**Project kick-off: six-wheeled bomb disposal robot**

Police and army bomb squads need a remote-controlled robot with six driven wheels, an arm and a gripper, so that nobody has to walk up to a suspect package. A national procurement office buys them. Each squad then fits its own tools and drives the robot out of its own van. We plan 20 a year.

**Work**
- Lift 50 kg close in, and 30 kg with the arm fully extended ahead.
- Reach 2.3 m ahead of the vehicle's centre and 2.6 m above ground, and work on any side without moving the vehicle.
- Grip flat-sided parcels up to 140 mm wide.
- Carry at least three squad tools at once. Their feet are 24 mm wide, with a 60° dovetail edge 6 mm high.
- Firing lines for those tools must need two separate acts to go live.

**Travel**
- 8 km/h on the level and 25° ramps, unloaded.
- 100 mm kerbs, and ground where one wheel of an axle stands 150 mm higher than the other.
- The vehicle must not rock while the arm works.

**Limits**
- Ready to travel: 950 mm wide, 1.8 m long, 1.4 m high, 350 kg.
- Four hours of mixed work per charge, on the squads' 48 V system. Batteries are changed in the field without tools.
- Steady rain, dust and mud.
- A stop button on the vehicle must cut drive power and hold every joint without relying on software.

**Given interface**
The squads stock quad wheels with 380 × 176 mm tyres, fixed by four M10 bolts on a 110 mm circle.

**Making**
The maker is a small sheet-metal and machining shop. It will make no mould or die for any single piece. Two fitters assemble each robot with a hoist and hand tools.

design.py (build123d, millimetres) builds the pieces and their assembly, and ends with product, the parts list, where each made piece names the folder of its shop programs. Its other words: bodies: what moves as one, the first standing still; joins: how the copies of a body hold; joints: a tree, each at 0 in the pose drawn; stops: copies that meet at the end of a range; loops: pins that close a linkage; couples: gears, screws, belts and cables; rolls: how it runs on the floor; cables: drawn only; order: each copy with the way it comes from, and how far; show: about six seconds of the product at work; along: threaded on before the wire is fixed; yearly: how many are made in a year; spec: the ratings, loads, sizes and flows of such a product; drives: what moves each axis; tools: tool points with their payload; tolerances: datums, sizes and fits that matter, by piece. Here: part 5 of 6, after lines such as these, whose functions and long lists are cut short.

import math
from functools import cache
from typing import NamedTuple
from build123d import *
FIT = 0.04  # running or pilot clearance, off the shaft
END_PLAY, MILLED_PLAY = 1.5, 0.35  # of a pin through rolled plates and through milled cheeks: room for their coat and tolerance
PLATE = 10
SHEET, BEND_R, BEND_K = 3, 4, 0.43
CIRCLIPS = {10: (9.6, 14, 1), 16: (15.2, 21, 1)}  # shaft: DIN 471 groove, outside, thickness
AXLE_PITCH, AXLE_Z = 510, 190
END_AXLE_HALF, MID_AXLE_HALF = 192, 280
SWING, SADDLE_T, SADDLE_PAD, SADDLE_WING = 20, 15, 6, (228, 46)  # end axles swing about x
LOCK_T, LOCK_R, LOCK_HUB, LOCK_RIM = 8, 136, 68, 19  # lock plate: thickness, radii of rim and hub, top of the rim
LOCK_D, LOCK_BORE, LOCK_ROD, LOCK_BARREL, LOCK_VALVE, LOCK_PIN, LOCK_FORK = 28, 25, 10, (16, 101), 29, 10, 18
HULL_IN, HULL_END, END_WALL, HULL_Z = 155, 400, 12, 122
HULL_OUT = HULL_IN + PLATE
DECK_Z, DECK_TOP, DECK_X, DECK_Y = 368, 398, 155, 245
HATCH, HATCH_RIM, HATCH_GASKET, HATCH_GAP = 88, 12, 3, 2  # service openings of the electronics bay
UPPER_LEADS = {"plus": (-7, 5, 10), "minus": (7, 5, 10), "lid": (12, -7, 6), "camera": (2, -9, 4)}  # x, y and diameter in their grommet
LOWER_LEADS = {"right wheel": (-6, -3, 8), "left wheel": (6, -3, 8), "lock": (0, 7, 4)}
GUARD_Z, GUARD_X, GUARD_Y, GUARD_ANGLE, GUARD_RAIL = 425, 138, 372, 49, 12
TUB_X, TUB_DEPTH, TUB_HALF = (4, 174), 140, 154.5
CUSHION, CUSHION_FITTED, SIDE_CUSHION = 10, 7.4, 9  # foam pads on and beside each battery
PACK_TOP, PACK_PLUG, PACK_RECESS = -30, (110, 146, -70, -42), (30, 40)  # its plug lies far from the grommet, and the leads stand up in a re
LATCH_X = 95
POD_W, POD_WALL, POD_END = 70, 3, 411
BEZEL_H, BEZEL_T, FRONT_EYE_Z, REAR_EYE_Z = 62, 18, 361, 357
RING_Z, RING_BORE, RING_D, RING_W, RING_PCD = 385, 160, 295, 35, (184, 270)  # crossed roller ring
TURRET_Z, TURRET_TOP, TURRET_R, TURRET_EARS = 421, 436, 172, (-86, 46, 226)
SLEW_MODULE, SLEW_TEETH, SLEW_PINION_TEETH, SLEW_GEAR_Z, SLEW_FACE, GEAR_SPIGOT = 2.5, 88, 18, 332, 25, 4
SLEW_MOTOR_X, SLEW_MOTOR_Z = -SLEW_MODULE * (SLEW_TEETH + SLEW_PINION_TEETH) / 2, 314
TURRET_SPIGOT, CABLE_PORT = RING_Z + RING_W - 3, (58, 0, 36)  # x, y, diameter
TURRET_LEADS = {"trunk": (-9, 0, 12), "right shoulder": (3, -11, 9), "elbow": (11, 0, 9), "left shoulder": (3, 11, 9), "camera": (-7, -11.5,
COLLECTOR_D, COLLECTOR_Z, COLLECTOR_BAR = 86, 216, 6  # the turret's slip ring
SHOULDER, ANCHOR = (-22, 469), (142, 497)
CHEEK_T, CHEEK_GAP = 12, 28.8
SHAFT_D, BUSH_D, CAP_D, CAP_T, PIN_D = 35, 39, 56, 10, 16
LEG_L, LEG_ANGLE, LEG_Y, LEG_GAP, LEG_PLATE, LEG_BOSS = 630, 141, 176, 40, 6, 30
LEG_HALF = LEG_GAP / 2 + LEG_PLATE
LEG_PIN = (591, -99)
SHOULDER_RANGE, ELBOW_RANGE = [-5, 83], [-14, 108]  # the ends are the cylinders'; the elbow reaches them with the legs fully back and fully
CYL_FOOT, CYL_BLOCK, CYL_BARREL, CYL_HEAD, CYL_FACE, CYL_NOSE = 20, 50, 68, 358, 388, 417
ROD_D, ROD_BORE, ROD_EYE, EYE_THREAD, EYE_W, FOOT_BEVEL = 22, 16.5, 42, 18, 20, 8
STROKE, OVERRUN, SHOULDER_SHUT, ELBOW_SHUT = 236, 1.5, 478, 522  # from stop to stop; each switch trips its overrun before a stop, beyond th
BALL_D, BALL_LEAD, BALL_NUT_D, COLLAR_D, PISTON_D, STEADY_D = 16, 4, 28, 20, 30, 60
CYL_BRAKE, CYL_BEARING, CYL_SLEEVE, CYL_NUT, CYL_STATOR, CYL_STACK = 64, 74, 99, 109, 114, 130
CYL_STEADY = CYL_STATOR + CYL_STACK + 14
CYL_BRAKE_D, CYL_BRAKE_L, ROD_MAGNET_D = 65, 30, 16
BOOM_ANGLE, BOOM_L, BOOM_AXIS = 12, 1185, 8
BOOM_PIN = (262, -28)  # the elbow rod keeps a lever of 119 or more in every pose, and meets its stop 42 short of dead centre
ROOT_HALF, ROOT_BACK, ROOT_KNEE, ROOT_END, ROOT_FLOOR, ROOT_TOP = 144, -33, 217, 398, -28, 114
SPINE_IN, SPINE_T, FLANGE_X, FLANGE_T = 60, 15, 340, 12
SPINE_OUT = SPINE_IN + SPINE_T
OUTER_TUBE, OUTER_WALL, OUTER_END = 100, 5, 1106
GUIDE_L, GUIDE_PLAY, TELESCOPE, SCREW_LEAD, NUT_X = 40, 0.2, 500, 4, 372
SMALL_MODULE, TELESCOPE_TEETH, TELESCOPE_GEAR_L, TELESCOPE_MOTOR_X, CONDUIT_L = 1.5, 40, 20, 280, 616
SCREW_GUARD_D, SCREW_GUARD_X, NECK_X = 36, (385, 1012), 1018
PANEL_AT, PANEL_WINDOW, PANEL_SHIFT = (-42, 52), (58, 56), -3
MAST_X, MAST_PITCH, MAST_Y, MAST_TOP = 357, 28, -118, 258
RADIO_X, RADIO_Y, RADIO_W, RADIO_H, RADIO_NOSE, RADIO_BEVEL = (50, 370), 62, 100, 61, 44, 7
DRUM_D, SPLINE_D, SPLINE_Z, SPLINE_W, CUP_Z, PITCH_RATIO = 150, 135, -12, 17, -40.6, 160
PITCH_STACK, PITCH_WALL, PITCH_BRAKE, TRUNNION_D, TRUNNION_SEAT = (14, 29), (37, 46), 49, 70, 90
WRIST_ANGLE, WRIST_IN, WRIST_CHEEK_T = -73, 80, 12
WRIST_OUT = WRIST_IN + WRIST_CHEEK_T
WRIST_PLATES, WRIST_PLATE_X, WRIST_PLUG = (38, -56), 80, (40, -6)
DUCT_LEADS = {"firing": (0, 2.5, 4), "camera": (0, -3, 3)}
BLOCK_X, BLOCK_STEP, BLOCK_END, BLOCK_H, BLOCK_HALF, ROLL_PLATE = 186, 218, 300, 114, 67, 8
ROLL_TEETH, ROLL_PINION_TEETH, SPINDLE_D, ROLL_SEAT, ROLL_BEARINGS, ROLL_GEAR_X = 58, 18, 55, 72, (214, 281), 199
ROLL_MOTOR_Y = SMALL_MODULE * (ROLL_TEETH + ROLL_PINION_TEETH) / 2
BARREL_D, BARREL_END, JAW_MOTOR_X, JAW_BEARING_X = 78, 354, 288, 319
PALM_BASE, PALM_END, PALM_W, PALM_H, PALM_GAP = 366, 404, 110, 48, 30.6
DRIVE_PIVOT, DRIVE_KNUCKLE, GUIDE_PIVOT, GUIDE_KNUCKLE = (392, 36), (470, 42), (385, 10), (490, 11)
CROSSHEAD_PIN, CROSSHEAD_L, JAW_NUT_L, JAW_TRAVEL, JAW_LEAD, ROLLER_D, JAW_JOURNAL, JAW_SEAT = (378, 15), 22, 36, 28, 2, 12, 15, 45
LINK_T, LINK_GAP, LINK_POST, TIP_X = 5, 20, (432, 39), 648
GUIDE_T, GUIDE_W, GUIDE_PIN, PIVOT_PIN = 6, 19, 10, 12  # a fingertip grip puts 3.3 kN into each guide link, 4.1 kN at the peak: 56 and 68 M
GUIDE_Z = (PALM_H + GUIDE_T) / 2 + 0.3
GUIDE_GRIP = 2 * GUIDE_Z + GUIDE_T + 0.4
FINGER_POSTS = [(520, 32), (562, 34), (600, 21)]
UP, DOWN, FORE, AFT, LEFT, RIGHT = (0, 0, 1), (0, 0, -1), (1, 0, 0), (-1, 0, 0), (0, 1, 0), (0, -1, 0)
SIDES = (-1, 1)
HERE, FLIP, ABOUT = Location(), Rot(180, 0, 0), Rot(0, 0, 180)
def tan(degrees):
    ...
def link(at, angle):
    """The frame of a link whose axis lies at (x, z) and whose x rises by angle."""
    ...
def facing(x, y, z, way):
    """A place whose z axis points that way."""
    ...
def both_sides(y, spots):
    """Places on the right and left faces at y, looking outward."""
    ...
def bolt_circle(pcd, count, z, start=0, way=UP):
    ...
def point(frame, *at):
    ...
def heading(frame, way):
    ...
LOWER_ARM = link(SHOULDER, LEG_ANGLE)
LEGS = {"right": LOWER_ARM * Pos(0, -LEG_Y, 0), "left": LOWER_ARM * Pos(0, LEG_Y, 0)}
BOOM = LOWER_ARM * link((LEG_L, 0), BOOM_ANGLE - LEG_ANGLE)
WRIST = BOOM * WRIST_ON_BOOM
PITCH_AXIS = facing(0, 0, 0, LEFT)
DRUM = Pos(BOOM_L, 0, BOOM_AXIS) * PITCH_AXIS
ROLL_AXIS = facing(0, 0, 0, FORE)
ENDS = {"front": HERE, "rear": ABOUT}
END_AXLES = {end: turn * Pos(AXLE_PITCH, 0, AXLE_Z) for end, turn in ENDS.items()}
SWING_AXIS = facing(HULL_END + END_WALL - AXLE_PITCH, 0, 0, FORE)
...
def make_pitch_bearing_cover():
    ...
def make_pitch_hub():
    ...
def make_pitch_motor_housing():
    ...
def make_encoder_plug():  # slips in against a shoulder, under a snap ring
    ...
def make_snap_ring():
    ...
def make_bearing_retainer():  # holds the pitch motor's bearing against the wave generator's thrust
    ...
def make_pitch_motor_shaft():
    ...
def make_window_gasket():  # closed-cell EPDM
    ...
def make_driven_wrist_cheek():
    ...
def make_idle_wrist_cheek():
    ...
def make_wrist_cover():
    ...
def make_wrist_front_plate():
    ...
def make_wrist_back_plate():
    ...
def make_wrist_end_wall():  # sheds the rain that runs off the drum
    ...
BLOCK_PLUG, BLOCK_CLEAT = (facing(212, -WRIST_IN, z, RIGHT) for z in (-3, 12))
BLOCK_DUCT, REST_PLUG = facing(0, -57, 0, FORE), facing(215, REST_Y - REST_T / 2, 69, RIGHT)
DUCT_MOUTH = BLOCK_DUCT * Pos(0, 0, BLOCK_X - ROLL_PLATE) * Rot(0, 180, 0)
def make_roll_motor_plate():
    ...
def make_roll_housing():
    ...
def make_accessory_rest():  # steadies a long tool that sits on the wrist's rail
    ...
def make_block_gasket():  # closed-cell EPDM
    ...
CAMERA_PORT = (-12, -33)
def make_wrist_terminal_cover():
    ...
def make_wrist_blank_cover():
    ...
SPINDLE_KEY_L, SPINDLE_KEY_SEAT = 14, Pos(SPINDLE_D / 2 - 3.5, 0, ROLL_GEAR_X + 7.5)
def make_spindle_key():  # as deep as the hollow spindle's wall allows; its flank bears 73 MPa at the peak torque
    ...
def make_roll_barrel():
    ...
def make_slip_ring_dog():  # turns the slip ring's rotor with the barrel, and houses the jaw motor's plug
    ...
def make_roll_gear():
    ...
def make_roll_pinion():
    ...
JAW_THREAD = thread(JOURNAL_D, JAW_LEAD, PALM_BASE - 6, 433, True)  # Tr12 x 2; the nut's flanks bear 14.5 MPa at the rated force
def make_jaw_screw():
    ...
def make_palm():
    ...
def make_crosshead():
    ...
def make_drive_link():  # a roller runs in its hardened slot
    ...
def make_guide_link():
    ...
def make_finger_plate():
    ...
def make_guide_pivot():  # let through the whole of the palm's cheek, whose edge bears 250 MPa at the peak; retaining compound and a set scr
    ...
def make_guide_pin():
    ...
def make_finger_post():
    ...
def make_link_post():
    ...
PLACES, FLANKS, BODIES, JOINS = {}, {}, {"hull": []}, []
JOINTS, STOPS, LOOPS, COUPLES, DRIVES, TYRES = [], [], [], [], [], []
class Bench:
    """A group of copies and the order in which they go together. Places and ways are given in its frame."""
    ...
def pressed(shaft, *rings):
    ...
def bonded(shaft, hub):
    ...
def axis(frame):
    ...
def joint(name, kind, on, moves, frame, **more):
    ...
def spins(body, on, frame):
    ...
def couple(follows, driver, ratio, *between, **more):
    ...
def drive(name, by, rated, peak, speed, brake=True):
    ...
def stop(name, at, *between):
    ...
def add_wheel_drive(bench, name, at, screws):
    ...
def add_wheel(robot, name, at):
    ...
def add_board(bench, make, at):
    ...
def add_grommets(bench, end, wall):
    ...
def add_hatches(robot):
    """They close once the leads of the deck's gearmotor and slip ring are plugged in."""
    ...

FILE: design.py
def add_hull(robot):
    robot.put(make_hull_floor)
    for make, at, screws in ((MAIN_COMPUTER, COMPUTER, UNIT_SCREWS), (LOGIC_SUPPLY, CONVERTER, UNIT_SCREWS), (MAIN_CONTACTOR, CONTACTOR, CONTACTOR_SCREWS)):
        robot.fit(make, at)
        robot.screw(screws.at(at))
    servos = robot.aside("servo wall")
    servos.put(make_drive_wall)
    servos.fit(SERVO_DRIVE, *HULL_SERVOS.values())
    servos.fit(SAFETY_RELAY, RELAY_SEAT)
    servos.screw(SERVO_SCREWS.at(*HULL_SERVOS.values(), RELAY_SEAT))
    add_board(servos, make_stop_board, STOP_BOARD)
    robot.take(servos, UP, 80)
    boards = robot.aside("board wall")
    add_grommets(boards, "rear", boards.put(make_board_wall))
    for at in POWER_BOARDS:
        add_board(boards, make_power_board, at)
    robot.take(boards, UP, 80)
    front = robot.aside("bulkhead")
    add_grommets(front, "front", front.put(make_bulkhead))
    robot.take(front, UP, 80)
    for hand, shift, at, unit, seat, fuse, box in zip(("right", "left"), (0, HULL_IN + HULL_OUT), MID_DRIVES, (BATTERY_COMBINER, BRAKE_CHOPPER), (COMBINER, CHOPPER), FUSES, FUSE_BOXES):
        flank = robot.aside(f"{hand} side")
        FLANKS[hand] = flank.put(make_hull_side, Pos(0, shift, 0))
        flank.fit(make_axle_stub, at)
        flank.fit(unit, seat)
        flank.fit(fuse, box)
        flank.screw(STUB_SCREWS.at(at), UNIT_SCREWS.at(seat), FUSE_SCREWS.at(box))
        robot.take(flank, heading(at, UP), 50)
    robot.put(make_hull_ramp, RAMP, FORE, 260)
    robot.fit(make_hull_sill, HERE, travel=250)
    robot.screw(HULL_SCREWS)
    return [add_wheel_drive(robot, f"middle {hand} wheel", at, MID_CARRIER_SCREWS) for hand, at in zip(("right", "left"), MID_DRIVES)]


def add_end_axle(robot, end, make_wall, make_lock, hands):
    name = f"{end} axle"
    axle = Bench(name, END_AXLES[end], name)
    pivot = axle.frame * SWING_AXIS
    eye = LOCK * Pos(LOCK_L, 0, 0)
    axle.put(make_axle_tube)
    axle.put(make_axle_saddle, HERE, AFT)
    axle.fit(LOCK_BUSH, SWING_AXIS * eye * FLIP * Pos(0, 0, LOCK_T / 2), press=axle.put(make_lock_plate, HERE, AFT))
    axle.screw(SADDLE_SCREWS)
    axle.unit((make_swing_bearing_outer_ring, make_swing_bearing_inner_ring), SWING_AXIS * Pos(0, 0, 4), AFT, 30, "hull")
    axle.screw(SWING_OUTER_SCREWS.at(SWING_AXIS))
    wheels = []
    for hand, at, s in zip(hands, END_DRIVES, SIDES):
        axle.put(make_axle_horn, Pos(0, s * (END_AXLE_HALF + PLATE / 2), 0), (0, s, 0))
        wheels.append(add_wheel_drive(axle, f"{end} {hand} wheel", at, CARRIER_SCREWS))
    barrel_body, rod_body = f"{name} lock", f"{name} lock rod"
    lock = axle.unit((make_lock, make_axle_lock_rod), SWING_AXIS * LOCK, UP, 40, rod_body, body=barrel_body)
    add_pin(axle, make_lock_pin, SWING_AXIS * eye, LOCK_FORK, rod_body, LOCK_PIN, MILLED_PLAY)
    wall = robot.aside(f"{end} wall")
    end_plate = wall.put(make_wall, ENDS[end])
    stud, = wall.fit(make_lock_stud, pivot * LOCK_STUD)
    wall.fit(make_swing_spigot, pivot)
    wall.take(axle, heading(pivot, UP), 80)
    wall.put(circlip(PIN_D), pivot * LOCK * Pos(0, 0, LOCK_T / 2 + 0.25), heading(pivot, UP), 10, snap=stud)
    for at in SHOES:
        wall.put(make_swing_shoe, pivot * at, heading(pivot * at, FORE), 25)
        wall.arriving((0, 0, -100))
    wall.screw(SWING_INNER_SCREWS.at(pivot), SHOE_SCREWS.at(*SHOES).at(pivot))
    robot.take(wall, heading(pivot, UP), 80)
    robot.screw(END_WALL_SCREWS.at(ENDS[end]))  # they hold the wall while its dowel holes are drilled and reamed
    for hand, s in zip(hands, SIDES):
        for dowel in robot.fit(WALL_DOWEL, *[ENDS[end] * at for at in WALL_DOWELS if s * at.position.Y > 0]):
            pressed(dowel, end_plate, FLANKS[hand])
    joint(name, "hinge", "hull", name, pivot, range=[-SWING, SWING], holds_by=lock)
    joint(barrel_body, "hinge", "hull", barrel_body, pivot * LOCK)
    joint(rod_body, "slide", barrel_body, rod_body, pivot * LOCK * facing(LOCK_BARREL[1], 0, 0, FORE), range=LOCK_TRAVEL, holds_by=lock)
    LOOPS.append({"between": [rod_body, name], **axis(pivot * eye)})
    for s, travel in zip(SIDES, LOCK_TRAVEL):
        stop(name, s * SWING, *lock)
        stop(rod_body, travel, *lock)
    return wheels


def add_battery_tub(robot, end):
    box = Bench(f"{end} battery tub", BOXES[end], "hull")
    tub = box.put(make_battery_tub)
    box.clinch(tub, TUB_SCREWS, LATCH_SCREWS.at(*LATCHES), way_in=(0, 0, TUB_DEPTH))
    for at in both_sides(TUB_HALF - SHEET, [(45, -80), (135, -80)]):
        box.fit(make_battery_pad, at * FLIP, glue=tub)
        box.arriving((0, 0, TUB_DEPTH))
    robot.take(box, heading(box.frame, UP), 220)
    robot.screw(TUB_SCREWS.at(box.frame))
    return tub


def add_battery(robot, end, tub, make_pod):
    """The battery stands between foam pads under the latched lid, and lifts out without tools."""
    box = Bench(f"{end} battery", BOXES[end], "hull")
    battery, = robot.fit(make_battery, box.frame, travel=TUB_DEPTH + 20, rests=tub)
    robot.fit(make_battery_pad, *[box.frame * Pos(LATCH_X, s * 92, -SHEET - CUSHION_FITTED) for s in SIDES], glue=battery)
    pod = Bench(f"{end} pod", HERE, "hull")
    pod.put(make_pod, box.frame)
    bezel, = pod.fit(make_camera_bezel, BEZELS[end])
    pod.screw(BEZEL_SCREWS.at(BEZELS[end]))
    pod.fit(DRIVE_CAMERA, BEZELS[end] * Pos(0, 0, BEZEL_T), travel=50)
    pod.fit(make_camera_guard, *[BEZELS[end] * at for at in CAMERA_GUARDS], press=bezel)
    if end == "front":
        pod.unit((STOP_BODY, STOP_HEAD), STOP_SEAT, UP, 40)
        pod.fit(MAIN_SWITCH, SWITCH_SEAT)
        for nut, seat in ((STOP_NUT, STOP_SEAT), (SWITCH_NUT, SWITCH_SEAT)):
            pod.put(nut, seat * Pos(0, 0, -POD_WALL), DOWN, 90)
    else:
        pod.fit(make_charging_socket, CHARGING_SEAT)
        pod.put(STOP_NUT, CHARGING_SEAT * Pos(0, 0, -POD_WALL), LEFT, 25)
        pod.arriving((0, 0, -90))
    top = box.aside("lid")
    lid = top.put(make_battery_lid)
    top.fit(LID_PIN, *LID_PINS, weld=lid)
    for x in (TUB_X[0] + SHEET / 2, TUB_X[1] - SHEET / 2):
        top.put(make_lid_gasket, Pos(x, 0, -SHEET - GASKET_T), DOWN, 40, glue=lid)
    top.clinch(lid, CATCH_SCREWS.at(*LATCHES), way_in=(0, 0, -30))
    top.fit(LID_SOCKET, *LID_SOCKETS.values(), travel=50)
    top.fit(make_lid_vent, LID_VENT)
    top.take(pod, UP, 30)
    top.fit(make_handle, *HANDLES)
    top.screw(POD_SCREWS, HANDLE_SCREWS.at(*HANDLES))
    robot.take(top, heading(box.frame, UP), 80)
    for at in LATCHES:
        robot.unit((make_latch, make_latch_catch), box.frame * at, heading(box.frame * at, UP))
        robot.screw(LATCH_SCREWS.at(box.frame * at), CATCH_SCREWS.at(box.frame * at))


def add_deck(robot):
    deck = robot.aside("deck")
    seat, half_tooth = Pos(0, 0, RING_Z), 180 / SLEW_PINION_TEETH
    deck.fit(PINION_BUSH, facing(SLEW_MOTOR_X, 0, DECK_Z, DOWN), press=deck.put(make_deck))
    deck.unit((make_slewing_outer_ring, make_slewing_inner_ring), seat, UP, 30, "turret")
    deck.screw(RING_SCREWS.at(seat))
    gear = deck.put(make_turret_gear, seat, DOWN, 40, "turret")
    deck.screw(SLEW_GEAR_SCREWS.at(seat), body="turret")
    bridge = deck.aside("turret drive", SLEW_MOTOR)
    bridge.put(make_motor_bridge)
    motor = bridge.unit(TURRET_MOTOR, HERE, DOWN, 50, "turret pinion", half_tooth)
    bridge.screw(SLEW_MOTOR_SCREWS)
    shoulder = Pos(0, 0, 15.5) * Rot(0, 0, half_tooth)
    pinion = bridge.put(make_turret_pinion, shoulder, UP, 50, "turret pinion")
    bridge.screw(PINION_GRUB.at(shoulder), body="turret pinion")
    deck.take(bridge, DOWN, 60)
    deck.screw(SLEW_BRACKET_SCREWS.at(SLEW_MOTOR))
    collector = deck.aside("slip ring", body="turret")
    collector.put(make_slip_ring_carrier)
    collector.unit((make_turret_slip_ring, make_turret_slip_ring_rotor), HERE, DOWN, body="hull")
    collector.screw(COLLECTOR_SCREWS)
    deck.take(collector, DOWN, 200)
    deck.screw(COLLECTOR_BAR_SCREWS, body="turret")
    deck.put(make_guard_rail, HERE, RIGHT)
    deck.put(make_guard_rail, Pos(0, 2 * DECK_Y + GUARD_RAIL, 0), LEFT)
    deck.screw(GUARD_RAIL_SCREWS)
    robot.take(deck, UP, 290)
    robot.screw(DECK_SCREWS, TETHER_SCREW)
    joint("turret", "hinge", "hull", "turret", seat, range=[-200, 200])
    spins("turret pinion", "hull", SLEW_MOTOR)
    couple("turret pinion", "turret", -SLEW_TEETH / SLEW_PINION_TEETH, pinion, gear)
    drive("turret", motor, 450, 700, 15)


def add_guard(robot):
    guard = robot.aside("guard")
    guard.put(make_guard, ABOUT, RIGHT, weld=guard.put(make_guard))
    robot.take(guard, UP, 140)
    robot.screw(GUARD_SCREWS)


def add_turret(robot):
    turret = Bench("turret", HERE, "turret")
    plate = turret.put(make_turret_plate)
    turret.fit(CHEEK_DOWEL, *TURRET_DOWELS, press=plate)
    turret.fit(PORT_PLUG, *EAR_PLUGS)
    turret.fit(SERVO_DRIVE, *TURRET_SERVOS.values())
    turret.screw(TURRET_SERVO_SCREWS)
    for k, (at, inward) in enumerate(zip(CHEEK_PLACES, (LEFT, RIGHT, LEFT, RIGHT))):
        bushed = turret.aside(f"cheek {k + 1}", at)
        eye = bushed.put(make_encoder_cheek if k == 1 else make_turret_cheek)
        bushed.fit(CHEEK_BUSH, link(SHOULDER, 0) * facing(0, 0, 0, inward) * Pos(0, 0, CHEEK_T / 2), press=eye)
        turret.take(bushed, UP, 100)
    turret.fit(make_anchor_lug, *LUG_PLACES, travel=100)
    turret.screw(CHEEK_SCREWS.at(*CHEEK_PLACES), LUG_SCREWS.at(*LUG_PLACES))
    turret.put(make_turret_skirt, HERE, DOWN)
    turret.screw(SKIRT_SCREWS)
    robot.take(turret, UP, 100)  # held this high, its drives take the slip ring's looped leads; trunk and camera lead run free in the port until its split grommet goes in
    robot.screw(TURRET_SCREWS.at(Pos(0, 0, RING_Z)), body="turret")
    robot.fit(PORT_GROMMET, Pos(*CABLE_PORT[:2], TURRET_TOP), body="turret", press=plate)


def add_pivot(robot, make_shaft, at, half, encoder, reader_body, grubs):
    """Pushes a shaft through the legs and its encoder ring, and fixes it there."""
    robot.unit((make_encoder_reader, make_encoder_ring), encoder, heading(encoder, UP), 25, "lower arm", body=reader_body)
    robot.screw(READER_SCREWS.at(encoder), body=reader_body)
    robot.put(make_shaft, at, RIGHT, 2 * half + 10, "lower arm")
    ends = [at * turn * Pos(0, 0, half) for turn in (HERE, FLIP)]
    robot.fit(make_shaft_cap, *ends, body="lower arm")
    robot.screw(SHAFT_CAP_SCREW.at(*ends), grubs.at(*LEGS.values()), RING_GRUB.at(encoder), body="lower arm")


def add_lower_arm(robot):
    for hand, at in LEGS.items():
        leg = Bench(f"{hand} leg", at, "lower arm")
        frame = leg.put(make_leg_frame)
        if hand == "left":
            leg.fit(LEG_GROMMET, *LEG_PORTS, press=frame)
        for face, s in zip(("right", "left"), SIDES):
            bushed = leg.aside(f"{face} plate", Pos(0, s * (LEG_HALF - LEG_PLATE / 2), 0))
            plate = bushed.put(make_leg_plate)
            bushed.fit(make_leg_pin_bush, facing(LEG_PIN[0], -s * LEG_PLATE / 2, LEG_PIN[1], (0, -s, 0)), press=plate)
            leg.take(bushed, (0, s, 0), 30)
        leg.fit(make_leg_clamp, *LEG_CLAMPS)
        leg.screw(LEG_SCREWS, LEG_CLAMP_SCREWS.at(*LEG_CLAMPS))
        leg.fit(LEG_WING_SCREW, *[clamp * Pos(0, 0, 12) for clamp in LEG_CLAMPS])
        robot.take(leg, UP, 100)
    add_pivot(robot, make_shoulder_shaft, LOWER_ARM * PITCH_AXIS, SHOULDER_SHAFT_HALF, SHOULDER_ENCODER, "turret", SHOULDER_GRUB)
    joint("shoulder", "hinge", "turret", "lower arm", LOWER_ARM * PITCH_AXIS, range=SHOULDER_RANGE)


def add_pin(robot, make, at, grip, body, size=PIN_D, play=END_PLAY):
    pin, = robot.fit(make, at * Pos(0, 0, grip / 2), travel=grip + 5, body=body)
    seat = at * Pos(0, 0, -grip / 2 - play - 0.15 - CIRCLIPS[size][2])
    robot.put(circlip(size), seat, heading(at, DOWN), 10, body, snap=pin)

def add_cylinder(robot, name, make_rod, shut, eye, link_body):
    """An electric cylinder from the turret to the pin at eye; its leads leave toward the middle."""
    tip = eye.position
    length = math.dist(ANCHOR, (tip.X, tip.Z))
    frame = Pos(ANCHOR[0], tip.Y, ANCHOR[1]) * Rot(0, math.degrees(math.atan2(tip.X - ANCHOR[0], tip.Z - ANCHOR[1])), 0)
    out, rod_body, rotor_body = Pos(0, 0, length - shut), f"{name} rod", f"{name} rotor"
    cylinder = CYLINDERS[name] = Bench(f"{name} cylinder", frame if tip.Y < -1 else frame * ABOUT, f"{name} cylinder")
    cylinder.put(make_cylinder_bearing_block)
    thrust = cylinder.unit((make_thrust_bearing_outer_ring, make_thrust_bearing_inner_ring), Pos(0, 0, CYL_BEARING), UP, 30, rotor_body)
    cylinder.screw(THRUST_SCREWS.at(Pos(0, 0, CYL_BEARING)))
    core = cylinder.aside("core", body=rotor_body)
    spindle, nut = core.step([core.copy(make_ball_screw, HERE), core.copy(BALL_NUT, out, rod_body)], None, 0)
    core.put(GUIDE_RING, out * Pos(0, 0, CYL_NUT), UP, 290, rod_body, glue=nut)
    core.put(make_rod_union, out, UP, 260, rod_body)
    core.put(ROD_MAGNET, out * Pos(0, (ROD_BORE - ROD_MAGNET_D - FIT) / 2, ROD_MARK), UP, 110, rod_body, glue=core.put(make_rod, out, UP, 260, rod_body))
    sleeved = core.aside("rotor")
    sleeve = sleeved.put(make_rotor_sleeve, glue=spindle)
    rotor = sleeved.put(CYLINDER_MOTOR[1], Pos(0, 0, CYL_STATOR + 6), UP, CYL_STACK + 30, glue=sleeve)
    core.take(sleeved, DOWN, CYL_STACK + 110)
    core.screw(SLEEVE_GRUB)
    cylinder.take(core, UP, 80)
    cylinder.put(THRUST_NUT, Pos(0, 0, CYL_BEARING - 8), DOWN, 50, rotor_body)
    brake = cylinder.unit(CYLINDER_BRAKE, Pos(0, 0, CYL_BRAKE) * FLIP, DOWN, 40, rotor_body)
    pressed(spindle, thrust[1])
    bonded(spindle, brake[1])
    cylinder.screw(CYL_BRAKE_SCREWS.at(Pos(0, 0, CYL_BRAKE) * FLIP))
    cylinder.put(ENCODER_MAGNET, CYL_ENCODER * Pos(0, 0, 8), DOWN, 20, rotor_body, glue=spindle)
    case = cylinder.aside("case")
    barrel = case.put(make_cylinder_barrel)
    steady = case.put(make_rotor_steady, HERE, UP, 120, glue=barrel)
    bonded(sleeve, case.unit(STEADY_BEARING, Pos(0, 0, CYL_STEADY), DOWN, CYL_STACK + 80, rotor_body, press=steady)[1])
    stator = case.put(CYLINDER_MOTOR[0], Pos(0, 0, CYL_STATOR + 6), DOWN, CYL_STACK + 70, glue=barrel)
    cylinder.take(case, UP, length - CYL_BARREL)
    base = cylinder.aside("foot")
    foot = base.put(make_cylinder_foot)
    base.fit(FOOT_BUSH, *both_sides(FOOT_HALF, [(0, 0)]), press=foot)
    base.fit(CYLINDER_SOCKET, CYL_PORT)
    base.fit(PORT_PLUG, *FOOT_PLUGS)
    base.fit(make_motor_encoder, CYL_ENCODER)
    base.screw(ENCODER_SCREWS.at(CYL_ENCODER))
    cylinder.take(base, DOWN, 30)
    nose = cylinder.aside("head")
    head = nose.put(make_cylinder_head)
    nose.fit(ROD_BUSH, Pos(0, 0, CYL_NOSE - 5), press=head)
    nose.fit(ROD_WIPER, Pos(0, 0, CYL_NOSE - 5), press=head)
    nose.fit(END_SWITCH, CYL_SWITCH)
    nose.fit(SHUT_SWITCH, CYL_SHUT_SWITCH, glue=head)
    nose.fit(PORT_PLUG, *HEAD_PLUGS)
    cylinder.take(nose, UP, length - CYL_HEAD)
    cylinder.screw(FOOT_SCREWS, HEAD_SCREWS)
    end = cylinder.aside("eye", Pos(0, 0, length), rod_body)
    end.fit(EYE_BUSH, facing(0, EYE_W / 2, 0, LEFT), press=end.put(make_rod_end))
    end.put(make_rod_end_nut, Pos(0, 0, -ROD_EYE), DOWN, 40)
    cylinder.take(end, UP, 40)
    robot.take(cylinder, heading(frame, FORE), 110)
    add_pin(robot, make_anchor_pin, facing(*frame.position, heading(eye, UP)), 2 * (CHEEK_GAP + CHEEK_T), "turret", play=MILLED_PLAY)
    joint(cylinder.body, "hinge", "turret", cylinder.body, frame * PITCH_AXIS)
    joint(rod_body, "slide", cylinder.body, rod_body, frame * Pos(0, 0, CYL_NOSE), range=[shut - length, shut + STROKE - length])
    stop(rod_body, shut - length, nut, sleeve)
    stop(rod_body, shut + STROKE - length, nut, head)
    spins(rotor_body, cylinder.body, frame * Pos(0, 0, CYL_BEARING))
    couple(rotor_body, rod_body, -360 / BALL_LEAD, spindle, nut, unit=True)
    LOOPS.append({"between": [rod_body, link_body], **axis(eye)})
    drive(rod_body, (stator, rotor), 8000, 9600, 20)  # 5.7 N m on a lead of 4; the drive limits the peak to 18 A


def pitch_drive():
    drum = Bench("pitch drive", BOOM * DRUM, "telescope")
    drum.put(make_pitch_housing)
    output = drum.aside("output")
    cover = output.put(make_pitch_bearing_cover)
    rings = output.unit(TRUNNION_BEARING, Pos(0, 0, 3 - WRIST_IN), DOWN, 30, "wrist", press=cover)
    pitched = Rot(0, 0, BOOM_ANGLE - WRIST_ANGLE)
    hub = output.put(make_pitch_hub, pitched, DOWN, 60, "wrist", press=rings[1])
    pilot = output.unit(PILOT_BEARING, Pos(0, 0, CUP_Z), UP, 30, "pitch rotor", body="wrist", press=hub)
    cup = output.put(make_flexspline, pitched, UP, 30, "wrist")
    output.screw(CUP_SCREWS.at(pitched), body="wrist", clear_by=40)
    drum.take(output, DOWN, 60)
    drum.screw(DRUM_SCREWS)
    drum.put(make_circular_spline, HERE, UP, 60)
    motor = drum.aside("motor")
    housing = motor.put(make_pitch_motor_housing)
    rings = motor.unit(PITCH_MOTOR_BEARING, Pos(0, 0, PITCH_WALL[0]), DOWN, 50, "pitch rotor", press=housing)
    for name, at in PITCH_PORTS.items():
        motor.fit(PITCH_GROMMETS[name], at, travel=15, press=housing)
    motor.put(make_bearing_retainer, HERE, DOWN, 50)
    motor.screw(RETAINER_SCREWS, clear_by=40)
    stator = motor.put(PITCH_MOTOR[0], Pos(0, 0, PITCH_STACK[0]), DOWN, 40, glue=housing)
    core = motor.aside("core", body="pitch rotor")
    shaft = core.put(make_pitch_motor_shaft)
    rotor = core.put(PITCH_MOTOR[1], Pos(0, 0, PITCH_STACK[0]), DOWN, 80, glue=shaft)
    wave = core.put(make_wave_generator, HERE, DOWN, 60)
    core.screw(WAVE_GRUB)
    motor.take(core, DOWN, 80)
    brake = motor.unit(WRIST_BRAKE, Pos(0, 0, PITCH_BRAKE), UP, 50, "pitch rotor")
    pressed(shaft, rings[1], pilot[1])
    bonded(shaft, brake[1])
    motor.screw(BRAKE_SCREWS.at(Pos(0, 0, PITCH_BRAKE)))
    motor.put(ENCODER_MAGNET, PITCH_ENCODER * Pos(0, 0, 8), UP, 30, "pitch rotor", glue=shaft)
    plug = motor.aside("encoder", PITCH_ENCODER)
    plug.put(make_encoder_plug, glue=housing)  # low-strength sealant keeps it from turning
    plug.fit(make_motor_encoder, HERE)
    plug.screw(ENCODER_SCREWS)
    motor.take(plug, UP, 30)
    motor.put(make_snap_ring, Pos(0, 0, SNAP_GROOVE[0] + 0.05), UP, 10, snap=housing)
    drum.take(motor, UP, 60)
    drum.screw(SPLINE_SCREWS)
    joint("wrist pitch", "hinge", "telescope", "wrist", WRIST * facing(0, 0, 0, RIGHT), range=[-15, 185])
    spins("pitch rotor", "telescope", drum.frame * Pos(0, 0, PITCH_WALL[0]) * FLIP)
    couple("pitch rotor", "wrist pitch", -PITCH_RATIO, wave, cup, unit=True)
    drive("wrist pitch", (stator, rotor), 290, 500, 15)  # 2.4 N m through 160 to 1; the peak is limited to what the trunnion's screws grip
    return drum


def add_telescope(boom):
    joint("telescope", "slide", "boom", "telescope", BOOM * facing(OUTER_END, 0, BOOM_AXIS, FORE), range=[0, TELESCOPE])
    flange = boom.put(make_boom_flange)
    boom.put(make_outer_tube, HERE, FORE, weld=flange)
    buffer, = boom.fit(TELESCOPE_BUFFER, LEAD_SCREW * Pos(0, 0, FLANGE_T), travel=OUTER_END - FLANGE_X, glue=flange)
    boom.put(make_cable_conduit, CONDUIT, AFT, CONDUIT_L + 10, glue=flange)
    thrust = boom.unit((make_thrust_bearing_outer_ring, make_thrust_bearing_inner_ring), LEAD_SCREW * FLIP, AFT, 30, "lead screw")
    boom.screw(THRUST_SCREWS.at(LEAD_SCREW * FLIP))
    slide = Bench("telescope", BOOM, "telescope")
    slide.put(make_inner_tube)
    slide.put(make_mouth_guide, HERE, FORE, 50, "boom")
    slide.take(pitch_drive(), FORE, 100)
    core = slide.aside("screw", LEAD_SCREW)
    nut_block = core.put(make_nut_block)
    nut, spindle = core.unit((make_lead_nut, make_lead_screw), HERE, DOWN, LEAD_SCREW_L, "lead screw")
    core.screw(NUT_SCREWS)
    washer, = core.fit(PINION_WASHER, *LEAD_END_SCREW.places, body="lead screw")
    core.screw(LEAD_END_SCREW, body="lead screw")
    core.put(make_screw_guard, HERE, UP, LEAD_SCREW_L, glue=nut_block)
    slide.take(core, AFT, NECK_X - NUT_X)
    slide.fit(make_slide_pad, *TUBE_FACES)
    slide.screw(NECK_SCREWS, PAD_SCREWS.at(*TUBE_FACES))
    boom.take(slide, FORE, OUTER_END - TELESCOPE_MOTOR_X)
    pressed(spindle, thrust[1])
    boom.put(SCREW_KEY, LEAD_SCREW * SCREW_KEY_SEAT, LEFT, 8, "lead screw")
    seat, half_tooth = LEAD_SCREW * FLIP * Pos(0, 0, 25), 180 / TELESCOPE_TEETH
    gear, = boom.fit(make_telescope_gear, seat, travel=40, body="lead screw")
    boom.put(THRUST_NUT, seat * Pos(0, 0, TELESCOPE_GEAR_L + 8) * FLIP, AFT, 20, "lead screw")
    boom.screw(GEAR_GRUB.at(seat), body="lead screw")
    plate = boom.aside("telescope drive", TELESCOPE_MOTOR)
    plate.put(make_telescope_motor_plate)
    motor = plate.unit(SCREW_MOTOR, HERE, DOWN, 40, "telescope pinion", half_tooth)
    plate.screw(TELESCOPE_MOTOR_SCREWS)
    seat = Pos(0, 0, 15 + TELESCOPE_GEAR_L) * Rot(0, 0, half_tooth) * FLIP
    pinion = plate.put(make_telescope_gear, seat, UP, 30, "telescope pinion")
    plate.screw(GEAR_GRUB.at(seat), body="telescope pinion")
    boom.take(plate, AFT, 40)
    stop("telescope", 0, nut, buffer)
    stop("telescope", TELESCOPE, nut, washer)
    spins("lead screw", "boom", BOOM * LEAD_SCREW)
    spins("telescope pinion", "boom", plate.frame)
    couple("lead screw", "telescope", -360 / SCREW_LEAD, spindle, nut, unit=True)
    couple("telescope pinion", "lead screw", -1, pinion, gear)
    drive("telescope", motor, 1500, 3000, 40, brake=False)  # the screw locks itself


def add_rail(bench, at, screws=RAIL_SCREWS, plunger=True):
    rail = bench.aside("rail", at)
    rail.put(make_accessory_rail)
    rail.fit(PORT_PLUG, RAIL_PLUG)
    rail.fit(RAIL_WING_SCREW, RAIL_CLAMP * Pos(0, 0, 6))
    if plunger:
        rail.fit(PLUNGER, RAIL_PLUNGER)
    bench.take(rail, heading(at, UP), 30)
    bench.screw(screws.at(at))


def add_terminals(bench, make_panel, at, shift, way, *screws):
    panel = bench.aside("terminals", at)
    panel.clinch(panel.put(make_panel), *screws)
    for post, spots in ((RED_POST, RED_POSTS), (BRIGHT_POST, BRIGHT_POSTS), (ARMED_LAMP, PANEL_LAMP), (TEST_BUTTON, PANEL_BUTTONS)):
        panel.fit(post, *[Pos(x + shift, y) for x, y in spots])
    bench.take(panel, heading(at, way), 30)


def add_boom(robot):
    joint("elbow", "hinge", "lower arm", "boom", BOOM * facing(0, 0, 0, RIGHT), range=ELBOW_RANGE)
    boom = Bench("boom", BOOM, "boom")
    add_telescope(boom)
    frame = boom.aside("root")
    frame.put(make_rod_yoke)
    for shift, eye in zip((0, SPINE_IN + SPINE_OUT), both_sides(SPINE_OUT, [(0, 0)])):
        frame.fit(CHEEK_BUSH, eye, press=frame.put(make_root_spine, Pos(0, shift, 0), heading(eye, UP)))
    frame.fit(SERVO_DRIVE, ROOT_SERVO)
    frame.fit(make_firing_module, ROOT_FIRING)
    frame.screw(YOKE_SCREWS, FIRING_SCREWS.at(ROOT_FIRING), ROOT_SERVO_SCREWS.at(ROOT_SERVO))
    boom.take(frame, AFT, 200)
    boom.screw(FLANGE_SCREWS, MOTOR_PLATE_SCREWS)
    boom.put(make_stow_hook, HERE, DOWN)
    boom.screw(HOOK_SCREWS)
    cover = boom.aside("cover")
    right = cover.put(make_right_boom_cover)
    cover.clinch(right, RAIL_SCREWS.at(COVER_RAIL), way_in=(0, 40, 0))
    cover.put(make_left_boom_cover, HERE, LEFT, weld=right)
    add_terminals(cover, make_terminal_panel, PANEL, PANEL_SHIFT, DOWN, PANEL_SCREWS)
    cover.screw(PANEL_SCREWS.at(PANEL))
    cover.fit(make_wire_cleat, PANEL * PANEL_CLEAT)
    add_rail(cover, COVER_RAIL, plunger=False)
    boom.take(cover, AFT, 18)
    boom.arriving((0, 0, 200))
    boom.screw(COVER_SCREWS, GUIDE_SCREWS)
    boom.fit(make_grease_plug, *GREASE_PLUGS)
    robot.take(boom, UP, 120)
    for at in both_sides(0, [(0, 0)]):
        robot.put(make_elbow_spacer, BOOM * at, heading(BOOM, AFT), 70, "lower arm")
    add_pivot(robot, make_elbow_shaft, LOWER_ARM * facing(LEG_L, 0, 0, RIGHT), ELBOW_SHAFT_HALF, BOOM * ELBOW_ENCODER, "boom", ELBOW_GRUB)


def add_root_shell(robot):
    belly = Bench("boom belly", BOOM, "boom")
    belly.clinch(belly.put(make_root_belly), SKIN_SCREWS, way_in=(0, 0, 30))
    belly.fit(ROOT_GLAND, GLAND_SEAT)
    belly.put(GLAND_NUT, GLAND_SEAT * Pos(0, 0, -SHEET), UP)
    robot.take(belly, heading(BOOM, DOWN), 32)
    robot.arriving(Vector(heading(BOOM, AFT)) * 400)
    robot.screw(BELLY_SCREWS.at(BOOM), body="boom")
    shell = Bench("root shell", BOOM, "boom")
    roof = shell.put(make_root_roof)
    shell.clinch(roof, RAIL_SCREWS.at(ROOT_RAIL), RADIO_SCREWS.at(*RADIOS), way_in=(0, 0, -130))
    shell.put(make_right_root_skin, HERE, RIGHT, weld=roof)
    shell.put(make_left_root_skin, HERE, LEFT, weld=roof)
    shell.put(make_mast_foot, HERE, RIGHT)
    shell.screw(MAST_FOOT_SCREWS)
    shell.fit(PORT_PLUG, *MAST_PLUGS[::2])
    shell.fit(BRASS_PLUG, MAST_PLUGS[1])
    for make, at in zip((VIDEO_SWITCH, ARM_NODE), SKIN_MODULES):
        shell.fit(make, at)
        shell.screw(MODULE_SCREWS.at(at))
    for fitting, nut, seat in ((ROOT_SOCKET, GLAND_NUT, SOCKET_SEAT), (ARMING_SWITCH, SWITCH_NUT, KEY_SEAT)):
        shell.fit(fitting, seat)
        shell.put(nut, seat * Pos(0, 0, -SHEET), FORE)
        shell.arriving((0, 0, -100))
    add_rail(shell, ROOT_RAIL)
    mast = shell.aside("mast")
    mast.step([mast.copy(make_mast_rib, at) for at in MAST_RIBS], None, 0)
    add_rail(mast, MAST_RAIL)
    shell.take(mast, RIGHT, 30)
    shell.screw(MAST_SCREWS.at(*MAST_RIBS))
    robot.take(shell, heading(BOOM, UP), 170)
    robot.screw(ROOF_SCREWS.at(BOOM), SKIN_SCREWS.at(BOOM), body="boom")
    box = Bench("radio box", BOOM, "boom")
    tray = box.put(make_radio_box)
    box.clinch(tray, RADIO_LID_SCREWS, EARTH_SCREW)
    box.screw(EARTH_SCREW)
    robot.take(box, heading(BOOM, UP), 30)
    robot.fit(RADIO_GROMMET, BOOM * Pos(*RADIO_PORT, ROOT_TOP + 2 * SHEET), body="boom", press=tray)
    for make, at in zip((DATA_RADIO, VIDEO_RADIO), RADIOS):
        robot.fit(make, BOOM * at, travel=RADIO_H, body="boom")
        robot.screw(RADIO_SCREWS.at(BOOM * at), body="boom")
    lid = Bench("radio lid", BOOM, "boom")
    lid.put(make_radio_lid)
    lid.fit(AERIAL, *AERIALS)
    lid.fit(RED_POST, LID_TERMINAL)
    robot.take(lid, heading(BOOM, UP), 30)
    robot.screw(RADIO_LID_SCREWS.at(BOOM), body="boom")

def add_wrist(robot):
    roll = Bench("roll drive", WRIST, "wrist")
    along = lambda x: ROLL_AXIS * Pos(0, 0, x)
    housing = roll.put(make_roll_housing)
    rings = [roll.unit(ROLL_BEARING, along(x), way, 50, "gripper", press=housing)[1] for x, way in zip(ROLL_BEARINGS, (AFT, FORE))]
    roll.fit(ROLL_SEAL, along(BLOCK_END - 8), press=housing)
    roll.fit(ROLL_BUSH, ROLL_BUSH_AT, travel=50, press=housing)
    spindle = roll.aside("spindle", ROLL_AXIS, "gripper")
    barrel = spindle.put(make_roll_barrel)
    jaw_motor = spindle.unit(JAW_GEARMOTOR, Pos(0, 0, JAW_MOTOR_X), DOWN, 140, "jaw screw")
    spindle.screw(JAW_MOTOR_SCREWS.at(Pos(0, 0, JAW_MOTOR_X)))
    spindle.put(make_slip_ring_dog, HERE, DOWN, glue=barrel)
    core = spindle.aside("screw", body="jaw screw")
    jaw_screw = core.put(make_jaw_screw)
    pressed(jaw_screw, core.unit(JAW_BEARING, Pos(0, 0, JAW_BEARING_X), UP, 130, body="gripper", press=barrel)[1])
    core.put(JAW_BEARING_NUT, Pos(0, 0, JAW_BEARING_X + 25), UP, 100)
    spindle.take(core, UP, 70)
    roll.take(spindle, FORE, 150)
    pressed(barrel, *rings)
    roll.put(make_spindle_key, ROLL_AXIS * SPINDLE_KEY_SEAT, LEFT, 10, "gripper")
    gear = roll.put(make_roll_gear, along(ROLL_GEAR_X), AFT, 60, "gripper")
    roll.put(SPINDLE_NUT, along(ROLL_GEAR_X - 10), AFT, 50, "gripper")
    plate, half_tooth = roll.aside("motor"), 180 / ROLL_PINION_TEETH
    wall = plate.put(make_roll_motor_plate)
    plate.fit(DOG_SEAL, along(BLOCK_X - ROLL_PLATE) * FLIP, press=wall)
    plate.fit(DUCT_GROMMET, DUCT_MOUTH, press=wall)
    motor = plate.unit(ROLL_GEARMOTOR, ROLL_MOTOR, AFT, 40, "roll pinion", half_tooth)
    plate.fit(SLIP_RING_SPACER, *SLIP_RING_STUDS.at(SLIP_RING).places)
    plate.unit((make_slip_ring, SLIP_RING_ROTOR), SLIP_RING, AFT, 90, "gripper")
    plate.screw(ROLL_MOTOR_SCREWS.at(ROLL_MOTOR), SLIP_RING_SCREWS.at(SLIP_RING))
    seat = ROLL_MOTOR * Pos(0, 0, 12) * Rot(0, 0, half_tooth)
    pinion, = plate.fit(make_roll_pinion, seat, body="roll pinion")
    plate.screw(GEAR_GRUB.at(seat), body="roll pinion")
    roll.take(plate, AFT, 50)
    roll.screw(DOG_GRUB.at(ROLL_AXIS), body="gripper")
    roll.fit(make_firing_module, WRIST_FIRING, travel=50)
    roll.screw(FIRING_SCREWS.at(WRIST_FIRING))
    roll.fit(make_block_gasket, WRIST_PANEL, FLIP * WRIST_PANEL)
    add_terminals(roll, make_wrist_terminal_cover, WRIST_PANEL, 0, UP)
    roll.fit(CAMERA_GROMMET, WRIST_PANEL * Pos(*CAMERA_PORT), press="Wrist terminal cover-1")
    roll.fit(make_wrist_blank_cover, FLIP * WRIST_PANEL)
    roll.fit(GRIPPER_EYE, GRIPPER_CAMERA)
    roll.put(make_accessory_rest, HERE, UP)
    roll.fit(PORT_PLUG, BLOCK_PLUG, REST_PLUG)
    roll.fit(make_wire_cleat, BLOCK_CLEAT)
    roll.put(make_palm, HERE, FORE, 90, "gripper")
    roll.screw(ROLL_PLATE_SCREWS, BLOCK_COVER_SCREWS, REST_SCREWS, CAMERA_SCREWS.at(GRIPPER_CAMERA))
    roll.screw(PALM_SCREWS, body="gripper")
    joint("wrist roll", "hinge", "wrist", "gripper", WRIST * along(BLOCK_END))
    spins("roll pinion", "wrist", WRIST * ROLL_MOTOR)
    couple("roll pinion", "wrist roll", -ROLL_TEETH / ROLL_PINION_TEETH, pinion, gear)
    drive("wrist roll", motor, 46, 70, 60)
    add_jaws(roll, jaw_screw, jaw_motor)

    wrist = Bench("wrist", WRIST, "wrist")
    wrist.steps = robot.steps
    wrist.put(make_driven_wrist_cheek, HERE, RIGHT)
    wrist.screw(TRUNNION_SCREWS.at(PITCH_AXIS))
    cage = wrist.aside("cage")
    wall = cage.put(make_wrist_end_wall)
    cage.fit(MOTOR_CAP, facing(WRIST_PLATE_X, ROLL_MOTOR_Y, 0, FORE), press=wall)
    for name, at in WRIST_PORTS.items():
        cage.fit(WRIST_GROMMETS[name], at, press=wall)
    front = cage.aside("front")
    front.put(make_wrist_front_plate)
    front.fit(WRIST_SERVO, WRIST_DRIVE)
    front.screw(WRIST_DRIVE_SCREWS.at(WRIST_DRIVE))
    cage.take(front, UP, 60)
    back = cage.aside("back")
    back.put(make_wrist_back_plate)
    back.fit(ARM_NODE, WRIST_NODE)
    back.screw(NODE_SCREWS)
    cage.take(back, DOWN, 60)
    cage.screw(WRIST_WALL_SCREWS)
    wrist.take(cage, FORE, 150)
    wrist.take(roll, FORE, 150)
    idle = wrist.aside("idle cheek")
    rings = idle.unit(TRUNNION_BEARING, PITCH_AXIS * Pos(0, 0, WRIST_IN), RIGHT, 20, "telescope", press=idle.put(make_idle_wrist_cheek))
    wrist.take(idle, LEFT, 30)
    pressed("Pitch motor housing-1", rings[1])
    wrist.screw(WRIST_SCREWS, WRIST_PLATE_SCREWS)
    for shift, hole in zip((0, 2 * WRIST_OUT + SHEET), both_sides(WRIST_OUT + SHEET, [WRIST_PLUG])):
        wrist.put(make_window_gasket, Pos(Vector(heading(hole, UP)) * (WRIST_OUT - HATCH_GAP + HATCH_GASKET / 2)), heading(hole, UP))
        wrist.fit(COVER_PLUG, hole, press=wrist.put(make_wrist_cover, Pos(0, shift, 0), heading(hole, UP)))
    wrist.screw(WRIST_COVER_SCREWS)
    wrist.fit(RISER, *[WRIST_RAIL * Pos(s * MAST_PITCH / 2, 0, 0) for s in SIDES], travel=50)
    add_rail(wrist, WRIST_RAIL, RISER_SCREWS, plunger=False)


def add_jaws(bench, jaw_screw, motor):
    joint("jaws", "slide", "gripper", "crosshead", WRIST * facing(CROSSHEAD_PIN[0], 0, 0, FORE), range=[0, JAW_TRAVEL])
    spins("jaw screw", "gripper", WRIST * facing(JAW_BEARING_X, 0, 0, FORE))
    hands = {"left": HERE, "right": FLIP}
    links = bench.aside("links", body="crosshead")
    crosshead = links.put(make_crosshead, Pos(CROSSHEAD_PIN[0], 0, 0))
    for hand, at in hands.items():
        fork = links.aside(hand, at, f"{hand} drive link")
        post = fork.put(make_link_post, Pos(*LINK_POST))
        for z, way in ((LINK_GAP / 2, UP), (-LINK_GAP / 2 - LINK_T, DOWN)):
            fork.put(make_drive_link, Pos(0, 0, z), way, press=post)
        links.take(fork, heading(at, LEFT), 40)
        links.fit(CROSSHEAD_ROLLER, *[at * facing(*CROSSHEAD_PIN, s * LINK_GAP / 2, (0, 0, s)) for s in SIDES])
        links.fit(CROSSHEAD_DOWEL, at * Pos(*CROSSHEAD_PIN), travel=40, press=crosshead)
    bench.take(links, FORE, 80)
    for hand, at in hands.items():
        bench.fit(PIVOT_DOWEL, at * Pos(*DRIVE_PIVOT), travel=60, body="gripper", press="Palm-1")
        finger = bench.aside(f"{hand} finger", at, f"{hand} finger")
        plates = [finger.put(make_finger_plate, Pos(0, 0, -PALM_GAP / 2 - LINK_T))]
        finger.fit(make_finger_post, *[Pos(*spot) for spot in FINGER_POSTS])
        finger.fit(GRIP_SLEEVE, Pos(*GUIDE_KNUCKLE), travel=40, glue=plates[0])  # the heel, which alone meets a wide flat-sided load
        plates += finger.fit(make_finger_plate, Pos(0, 0, PALM_GAP / 2))
        finger.screw(FINGER_SCREWS)
        bench.take(finger, heading(at, LEFT), 70)
        pressed(*bench.fit(KNUCKLE_DOWEL, at * Pos(*DRIVE_KNUCKLE), travel=50, body=finger.body), *plates)
        joint(f"{hand} drive link", "hinge", "gripper", f"{hand} drive link", finger.frame * Pos(*DRIVE_PIVOT))
        joint(finger.body, "hinge", f"{hand} drive link", finger.body, finger.frame * Pos(*DRIVE_KNUCKLE))
        LOOPS.append({"between": [f"{hand} drive link", "crosshead"], "type": "slot", **axis(finger.frame * Pos(*CROSSHEAD_PIN)),
                      "along": heading(finger.frame, (Vector(CROSSHEAD_PIN) - Vector(DRIVE_PIVOT)).normalized())})
        for face, s in zip(("lower", "upper"), SIDES):
            guide, way = f"{hand} {face} guide link", (0, 0, s)
            pivot, knuckle = at * facing(*GUIDE_PIVOT, s * PALM_H / 2, way), at * facing(*GUIDE_KNUCKLE, s * (PALM_GAP / 2 + LINK_T), way)
            bench.fit(KNUCKLE_WASHER, knuckle, body=finger.body)
            bushed = bench.aside(guide, at * Pos(0, 0, s * GUIDE_Z - GUIDE_T / 2), guide)
            eyes = bushed.put(make_guide_link)
            for bush, spot in zip(GUIDE_BUSHES, (GUIDE_PIVOT, GUIDE_KNUCKLE)):
                bushed.fit(bush, Pos(*spot, GUIDE_T), press=eyes)
            bench.take(bushed, heading(at, way), 30)
            bench.fit(make_guide_pivot, pivot, body="gripper", glue="Palm-1")
            joint(guide, "hinge", "gripper", guide, WRIST * pivot)
            LOOPS.append({"between": [guide, finger.body], **axis(WRIST * knuckle * Pos(0, 0, 7))})
        add_pin(bench, make_guide_pin, Pos(*point(at, *GUIDE_KNUCKLE)), GUIDE_GRIP, finger.body, GUIDE_PIN, 0)
    bench.screw(PIVOT_GRUBS, body="gripper")
    couple("jaw screw", "jaws", -360 / JAW_THREAD["pitch"], jaw_screw, crosshead)
    drive("jaws", motor, 9000, 11000, 2.5, brake=False)  # about 1 kN at mid-finger; the screw locks itself


def build():
    robot = Bench("robot", HERE, "hull")
    wheels = add_hull(robot)
    wheels += add_end_axle(robot, "front", make_front_wall, make_front_axle_lock, ("right", "left"))
    wheels += add_end_axle(robot, "rear", make_rear_wall, make_rear_axle_lock, ("left", "right"))
    add_deck(robot)
    add_hatches(robot)
    tubs = [add_battery_tub(robot, end) for end in ENDS]
    add_guard(robot)
    for name, at in wheels:
        add_wheel(robot, name, at)
    add_turret(robot)
    add_lower_arm(robot)
    for hand, eye in zip(LEGS, both_sides(LEG_Y, [LEG_PIN])):
        add_cylinder(robot, f"{hand} shoulder", make_shoulder_rod, SHOULDER_SHUT, LOWER_ARM * eye, "lower arm")
        add_pin(robot, make_leg_pin, LOWER_ARM * eye, 2 * LEG_HALF, "lower arm")
    eye = BOOM * link(BOOM_PIN, 0) * PITCH_AXIS
    add_cylinder(robot, "elbow", make_elbow_rod, ELBOW_SHUT, eye, "boom")
    add_boom(robot)
    add_pin(robot, make_boom_pin, eye, 2 * SPINE_OUT, "boom")
    robot.fit(TURRET_EYE, TURRET_CAMERA, body="turret")
    robot.screw(CAMERA_SCREWS.at(TURRET_CAMERA), body="turret")
    add_root_shell(robot)
    add_wrist(robot)
    for end, tub, make_pod in zip(ENDS, tubs, (make_front_pod, make_rear_pod)):
        add_battery(robot, end, tub, make_pod)
    return robot.steps


CYLINDERS = {}
ORDER = build()


# ---------------------------------------------------------------- cables

CABLES, TERMINALS = [], {}
LIVE = "red rubber"


def on(body, frame, *spots):
    return [(body, Vector(point(frame, *spot))) for spot in spots]


def hull(*spots):
    return on("hull", HERE, *spots)


def root(*spots):
    return on("boom", BOOM, *spots)


def turret(*spots):
    return on("turret", HERE, *spots)


def wrist(*spots):
    return on("wrist", WRIST, *spots)


def cable(d, corners, finish=RUBBER):
    """Straight runs between these corners, joined by bends of three diameters' radius."""
    ways = [(b - a).normalized() for (_, a), (_, b) in zip(corners, corners[1:])]
    through = [(*corners[0], ways[0])]
    for (body, at), before, after in zip(corners[1:], ways, ways[1:]):
        lead = 3 * d * tan(before.get_angle(after) / 2)
        through += [(body, at - lead * before, before), (body, at + lead * after, after)] if lead > 0.5 else [(body, at, after)]
    through.append((*corners[-1], ways[-1]))
    CABLES.append({"d": d, "finish": finish, "through": [[body, [round(v, 1) for v in at], [round(v, 3) for v in way]] for body, at, way in through]})


def terminals(unit, body, frame, places):
    """Names a unit's sockets, or the holes of a grommet; z points the way that the cable leaves."""
    TERMINALS.update({(unit, name): (body, frame * at) for name, at in places.items()})


def leave(unit, name, straight):
    return passing(unit, name, 0, straight)


def enter(unit, name, straight):
    return passing(unit, name, straight, 0)


def passing(unit, name, before, after):
    return on(*TERMINALS[unit, name], (0, 0, before), (0, 0, after))


def holes(leads):
    return {name: Pos(x, y) for name, (x, y, _) in leads.items()}


def module_front(x, row):
    return Pos(x, 24 * row, 18)


def module_flank(s, y):
    return facing(s * 18, y, 11, (s, 0, 0))


def unit_end(s, y, z=19, half=48):
    return facing(s * half, y, z, (s, 0, 0))


def name_hull_terminals():
    for end, turn in ENDS.items():
        box = BOXES[end]
        terminals(f"{end} battery", "hull", box, {pole: facing(PACK_PLUG[0], PACK_PLUG[2] + y, PACK_TOP + 8, AFT) for pole, y in (("plus", 7), ("minus", 21))})
        for k, (name, at) in enumerate(LID_SOCKETS.items()):
            terminals(f"{end} {name} socket", "hull", box, {"plug": at * facing(7.5, 0, 13, FORE), "slack": facing(110, 68 - 13 * k, -22, AFT),
                                                            "pins 1": at * facing(-3.5, 0, -8, DOWN), "pins 2": at * facing(3.5, 0, -8, DOWN)})
        terminals(f"{end} camera", "hull", BEZELS[end], {"lead": facing(6, -9, BEZEL_T - 40, DOWN)})
        terminals(f"{end} upper grommet", "hull", UPPER_PORTS[end], holes(UPPER_LEADS))
        terminals(f"{end} lower grommet", "hull", LOWER_PORTS[end], holes(LOWER_LEADS))
        terminals(f"{end} lock", f"{end} axle lock", END_AXLES[end] * SWING_AXIS * LOCK * lock_valve(end), {"lead": facing(LOCK_BARREL[1], 0, 0, FORE)})
        for hand, s in zip(("right", "left") if end == "front" else ("left", "right"), SIDES):
            terminals(f"{end} wall", "hull", turn, {hand: facing(HULL_END, s * 5, AXLE_Z - 11, FORE)})
            terminals(f"{end} {hand} wheel motor", f"{end} axle", END_AXLES[end], {"lead": facing(0, s * 33, -11, (0, -s, 0))})
    for hand, s, board in zip(("right", "left"), SIDES, POWER_BOARDS):
        studs = {f"{pole} {k + 1}": Pos(x + dx, y + dy) for pole, (x, y) in POWER_STUDS.items() for k, (dx, dy) in enumerate(((-5.5, 2), (5.5, 2), (0, -6)))}
        terminals(f"{hand} power board", "hull", board * Pos(0, 0, BOARD_T), studs | {k + 1: Pos(*spot) for k, spot in enumerate(BRANCH_PLUGS)})
        terminals(f"middle {hand} wheel motor", "hull", HERE, {"lead": facing(0, s * 121, AXLE_Z, (0, -s, 0))})
    for name, at in HULL_SERVOS.items():
        terminals(f"{name} drive", "hull", at, {"supply": module_front(0, 1), "bus 1": module_front(-8, 0), "bus 2": module_front(8, 0), "motor": module_front(0, -1)})
    terminals("turret motor", "hull", SLEW_MOTOR, {"lead": facing(39.5, 0, -120, FORE)})
    terminals("stop button", "hull", STOP_SEAT, {"lead": facing(7.5, 0, -24, FORE)})
    terminals("main switch", "hull", SWITCH_SEAT, {"lead": facing(-9.5, 0, -20, AFT)})
    terminals("charging socket", "hull", CHARGING_SEAT, {"lead": facing(0, 0, -10, DOWN)})
    terminals("stop board", "hull", STOP_BOARD, {name: Pos(*spot, BOARD_T) for name, spot in STOP_PLUGS.items()})
    terminals("safety relay", "hull", RELAY_SEAT, {"lead": module_front(0, -1)})
    terminals("combiner", "hull", COMBINER, {"front": Pos(14, 0, 30), "out": Pos(-14, 0, 30), "rear": unit_end(-1, -11), "charger": unit_end(-1, 2), "converter": unit_end(-1, 12), "enable": unit_end(1, -10)})
    terminals("chopper", "hull", CHOPPER, {"plus": unit_end(-1, -12), "minus": unit_end(-1, 0)})
    terminals("contactor", "hull", CONTACTOR, {"right": unit_end(-1, -13, 27, 23), "in": unit_end(-1, 0, 27, 23), "left": unit_end(-1, 13, 27, 23), "coil": unit_end(1, -5, 27, 23)})
    terminals("converter fuse", "hull", FUSE_BOXES[0], {"in": unit_end(1, 5, 18, 20), "out": Pos(-15, 6, 20), "precharge": Pos(-9, 6, 20)})
    terminals("charging fuse", "hull", FUSE_BOXES[0], {"in": unit_end(1, -5, 18, 20), "out": Pos(-12, -6, 20)})
    terminals("chopper fuse", "hull", FUSE_BOXES[1], {"in": Pos(-12, 0, 20), "out": unit_end(1, 0, 18, 20)})
    terminals("precharge", "hull", STOP_BOARD * Pos(*STOP_PLUGS["precharge"], BOARD_T), {"battery": Pos(-2.5, 0), "link": Pos(2.5, 0)})
    terminals("converter", "hull", CONVERTER, {"plus": unit_end(1, -12), "out": unit_end(1, 0), "minus": Pos(-14, 0, 30)})
    terminals("computer", "hull", COMPUTER, {"stop board": unit_end(1, 0, 23), "rear camera": Pos(-14, 0, 42), "front camera": Pos(0, 0, 42), "Ethernet": Pos(14, 0, 42)})
    leads = {"right shoulder": (-125, 250), "elbow": (-125, 235), "left shoulder": (125, 250), "boom": (125, 235), "bus": (90, 300), "Ethernet": (-150, 225)}  # angle, z
    terminals("slip ring", "hull", HERE, {name: Rot(0, 0, a) * facing(COLLECTOR_D / 2, 0, z, FORE) for name, (a, z) in leads.items()})

def name_arm_terminals():
    leads = {"right shoulder": (2, -19), "elbow": (-2, -5), "left shoulder": (2, 19), "trunk": (18, 0), "bus": (-14, -14), "camera": (16, -15)}
    terminals("slip ring rotor", "turret", HERE, {name: Pos(*spot, COLLECTOR_TOP) for name, spot in leads.items()})
    terminals("turret grommet", "turret", Pos(*CABLE_PORT[:2], TURRET_TOP), holes(TURRET_LEADS))
    terminals("turret camera", "turret", TURRET_CAMERA, {"lead": facing(-12, 0, 59, AFT)})
    terminals("shoulder encoder", "turret", SHOULDER_ENCODER, {"lead": facing(53, 0, 5, FORE)})
    for name, at in TURRET_SERVOS.items():
        terminals(f"{name} drive", "turret", at, {"motor": module_front(-9, 1), "encoder": module_front(9, 1), "supply": module_front(6, 0), "bus 1": module_front(-8, -1), "bus 2": module_front(8, -1)})
        terminals(f"{name} cylinder", CYLINDERS[name].body, CYLINDERS[name].frame, {"socket": CYL_PORT * Pos(0, 0, 16), "out": CYL_SWITCH * Pos(0, 0, 16), "shut": CYL_SHUT_SWITCH})
    terminals("left leg", "lower arm", LEGS["left"], dict(zip(("foot", "head"), LEG_PORTS)))
    terminals("root gland", "boom", BOOM, {"trunk": GLAND_SEAT})
    terminals("conduit", "boom", BOOM, {"wrist": CONDUIT})
    terminals("boom junction", "boom", BOOM * SKIN_MODULES[1], {
        "trunk": module_flank(-1, -22), "key": module_flank(-1, -8), "lid terminal": module_flank(-1, 0), "data radio": module_flank(-1, 8), "video transmitter": module_flank(-1, 16),
        "wrist": module_front(-8, 0), "telescope": module_front(-9, 1), "switch": module_front(10, 1), "accessory": module_front(2, 1), "firing": module_front(8, 0)})
    terminals("video switch", "boom", BOOM * SKIN_MODULES[0], {"junction": module_front(0, -1), "video transmitter": module_front(-9, -1), "accessory": module_flank(-1, 20)})
    terminals("telescope drive", "boom", BOOM * ROOT_SERVO, {"supply": module_flank(1, 20), "motor": module_flank(1, 0), "encoder": module_flank(1, -12)})
    terminals("telescope motor", "boom", BOOM * TELESCOPE_MOTOR, {"lead": facing(0, 0, -130, DOWN)})
    terminals("elbow encoder", "boom", BOOM * ELBOW_ENCODER, {"lead": facing(53, 0, 5, FORE)})
    terminals("boom firing module", "boom", BOOM * ROOT_FIRING, {"in": Pos(0, 7, 6), "out": Pos(0, -7, 6)})
    terminals("boom terminals", "boom", BOOM * PANEL, {"lead": facing(-25, 12, -6, AFT)})
    terminals("arming key", "boom", BOOM * KEY_SEAT, {"lead": facing(0, 0, -26, DOWN)})
    terminals("accessory socket", "boom", BOOM * SOCKET_SEAT, {"supply": facing(0, 4, -10, DOWN), "video": facing(0, -4, -10, DOWN)})
    terminals("radio grommet", "boom", BOOM * Pos(*RADIO_PORT, ROOT_TOP + 2 * SHEET), dict(zip(("video transmitter", "data radio", "lid terminal", "video"), bolt_circle(7, 4, 0))))
    terminals("lid terminal", "boom", BOOM * LID_TERMINAL, {"lead": facing(0, 0, -6, DOWN)})
    for name, at, s, top, aerial in zip(("data radio", "video transmitter"), RADIOS, SIDES, (24, 30), AERIALS):
        terminals(name, "boom", BOOM * at, {"lead": unit_end(-s, 6, 16), "video": unit_end(-s, -8, 16), "aerial": Pos(0, 0, top)})
        terminals(f"{name} aerial", "boom", BOOM * aerial, {"lead": facing(0, 0, -14, DOWN)})
    terminals("wrist junction", "wrist", WRIST * WRIST_NODE, {"in": module_front(0, 1), "drive": module_flank(1, 10), "firing": module_front(0, -1), "camera": module_front(9, -1)})
    terminals("wrist drive", "wrist", WRIST * WRIST_DRIVE, {"supply": module_flank(1, 0), "pitch": module_front(-9, 0), "pitch brake": module_front(-9, 1), "roll": module_front(-9, -1), "jaws": module_front(3, 0)})
    terminals("wrist wall", "wrist", WRIST, WRIST_PORTS)
    terminals("pitch motor", "telescope", BOOM * DRUM, PITCH_PORTS)
    terminals("duct", "wrist", WRIST * DUCT_MOUTH, holes(DUCT_LEADS))
    terminals("wrist grommet", "wrist", WRIST * WRIST_PANEL, {"camera": Pos(*CAMERA_PORT)})
    terminals("roll motor", "wrist", WRIST * ROLL_MOTOR, {"lead": facing(-17, 0, -92, AFT)})
    terminals("wrist slip ring", "wrist", WRIST * SLIP_RING, {"lead": Pos(0, 0, 36)})
    terminals("wrist firing module", "wrist", WRIST * WRIST_FIRING, {"in": facing(-14, 3, 8, AFT), "out": Pos(-4, 0, 6)})
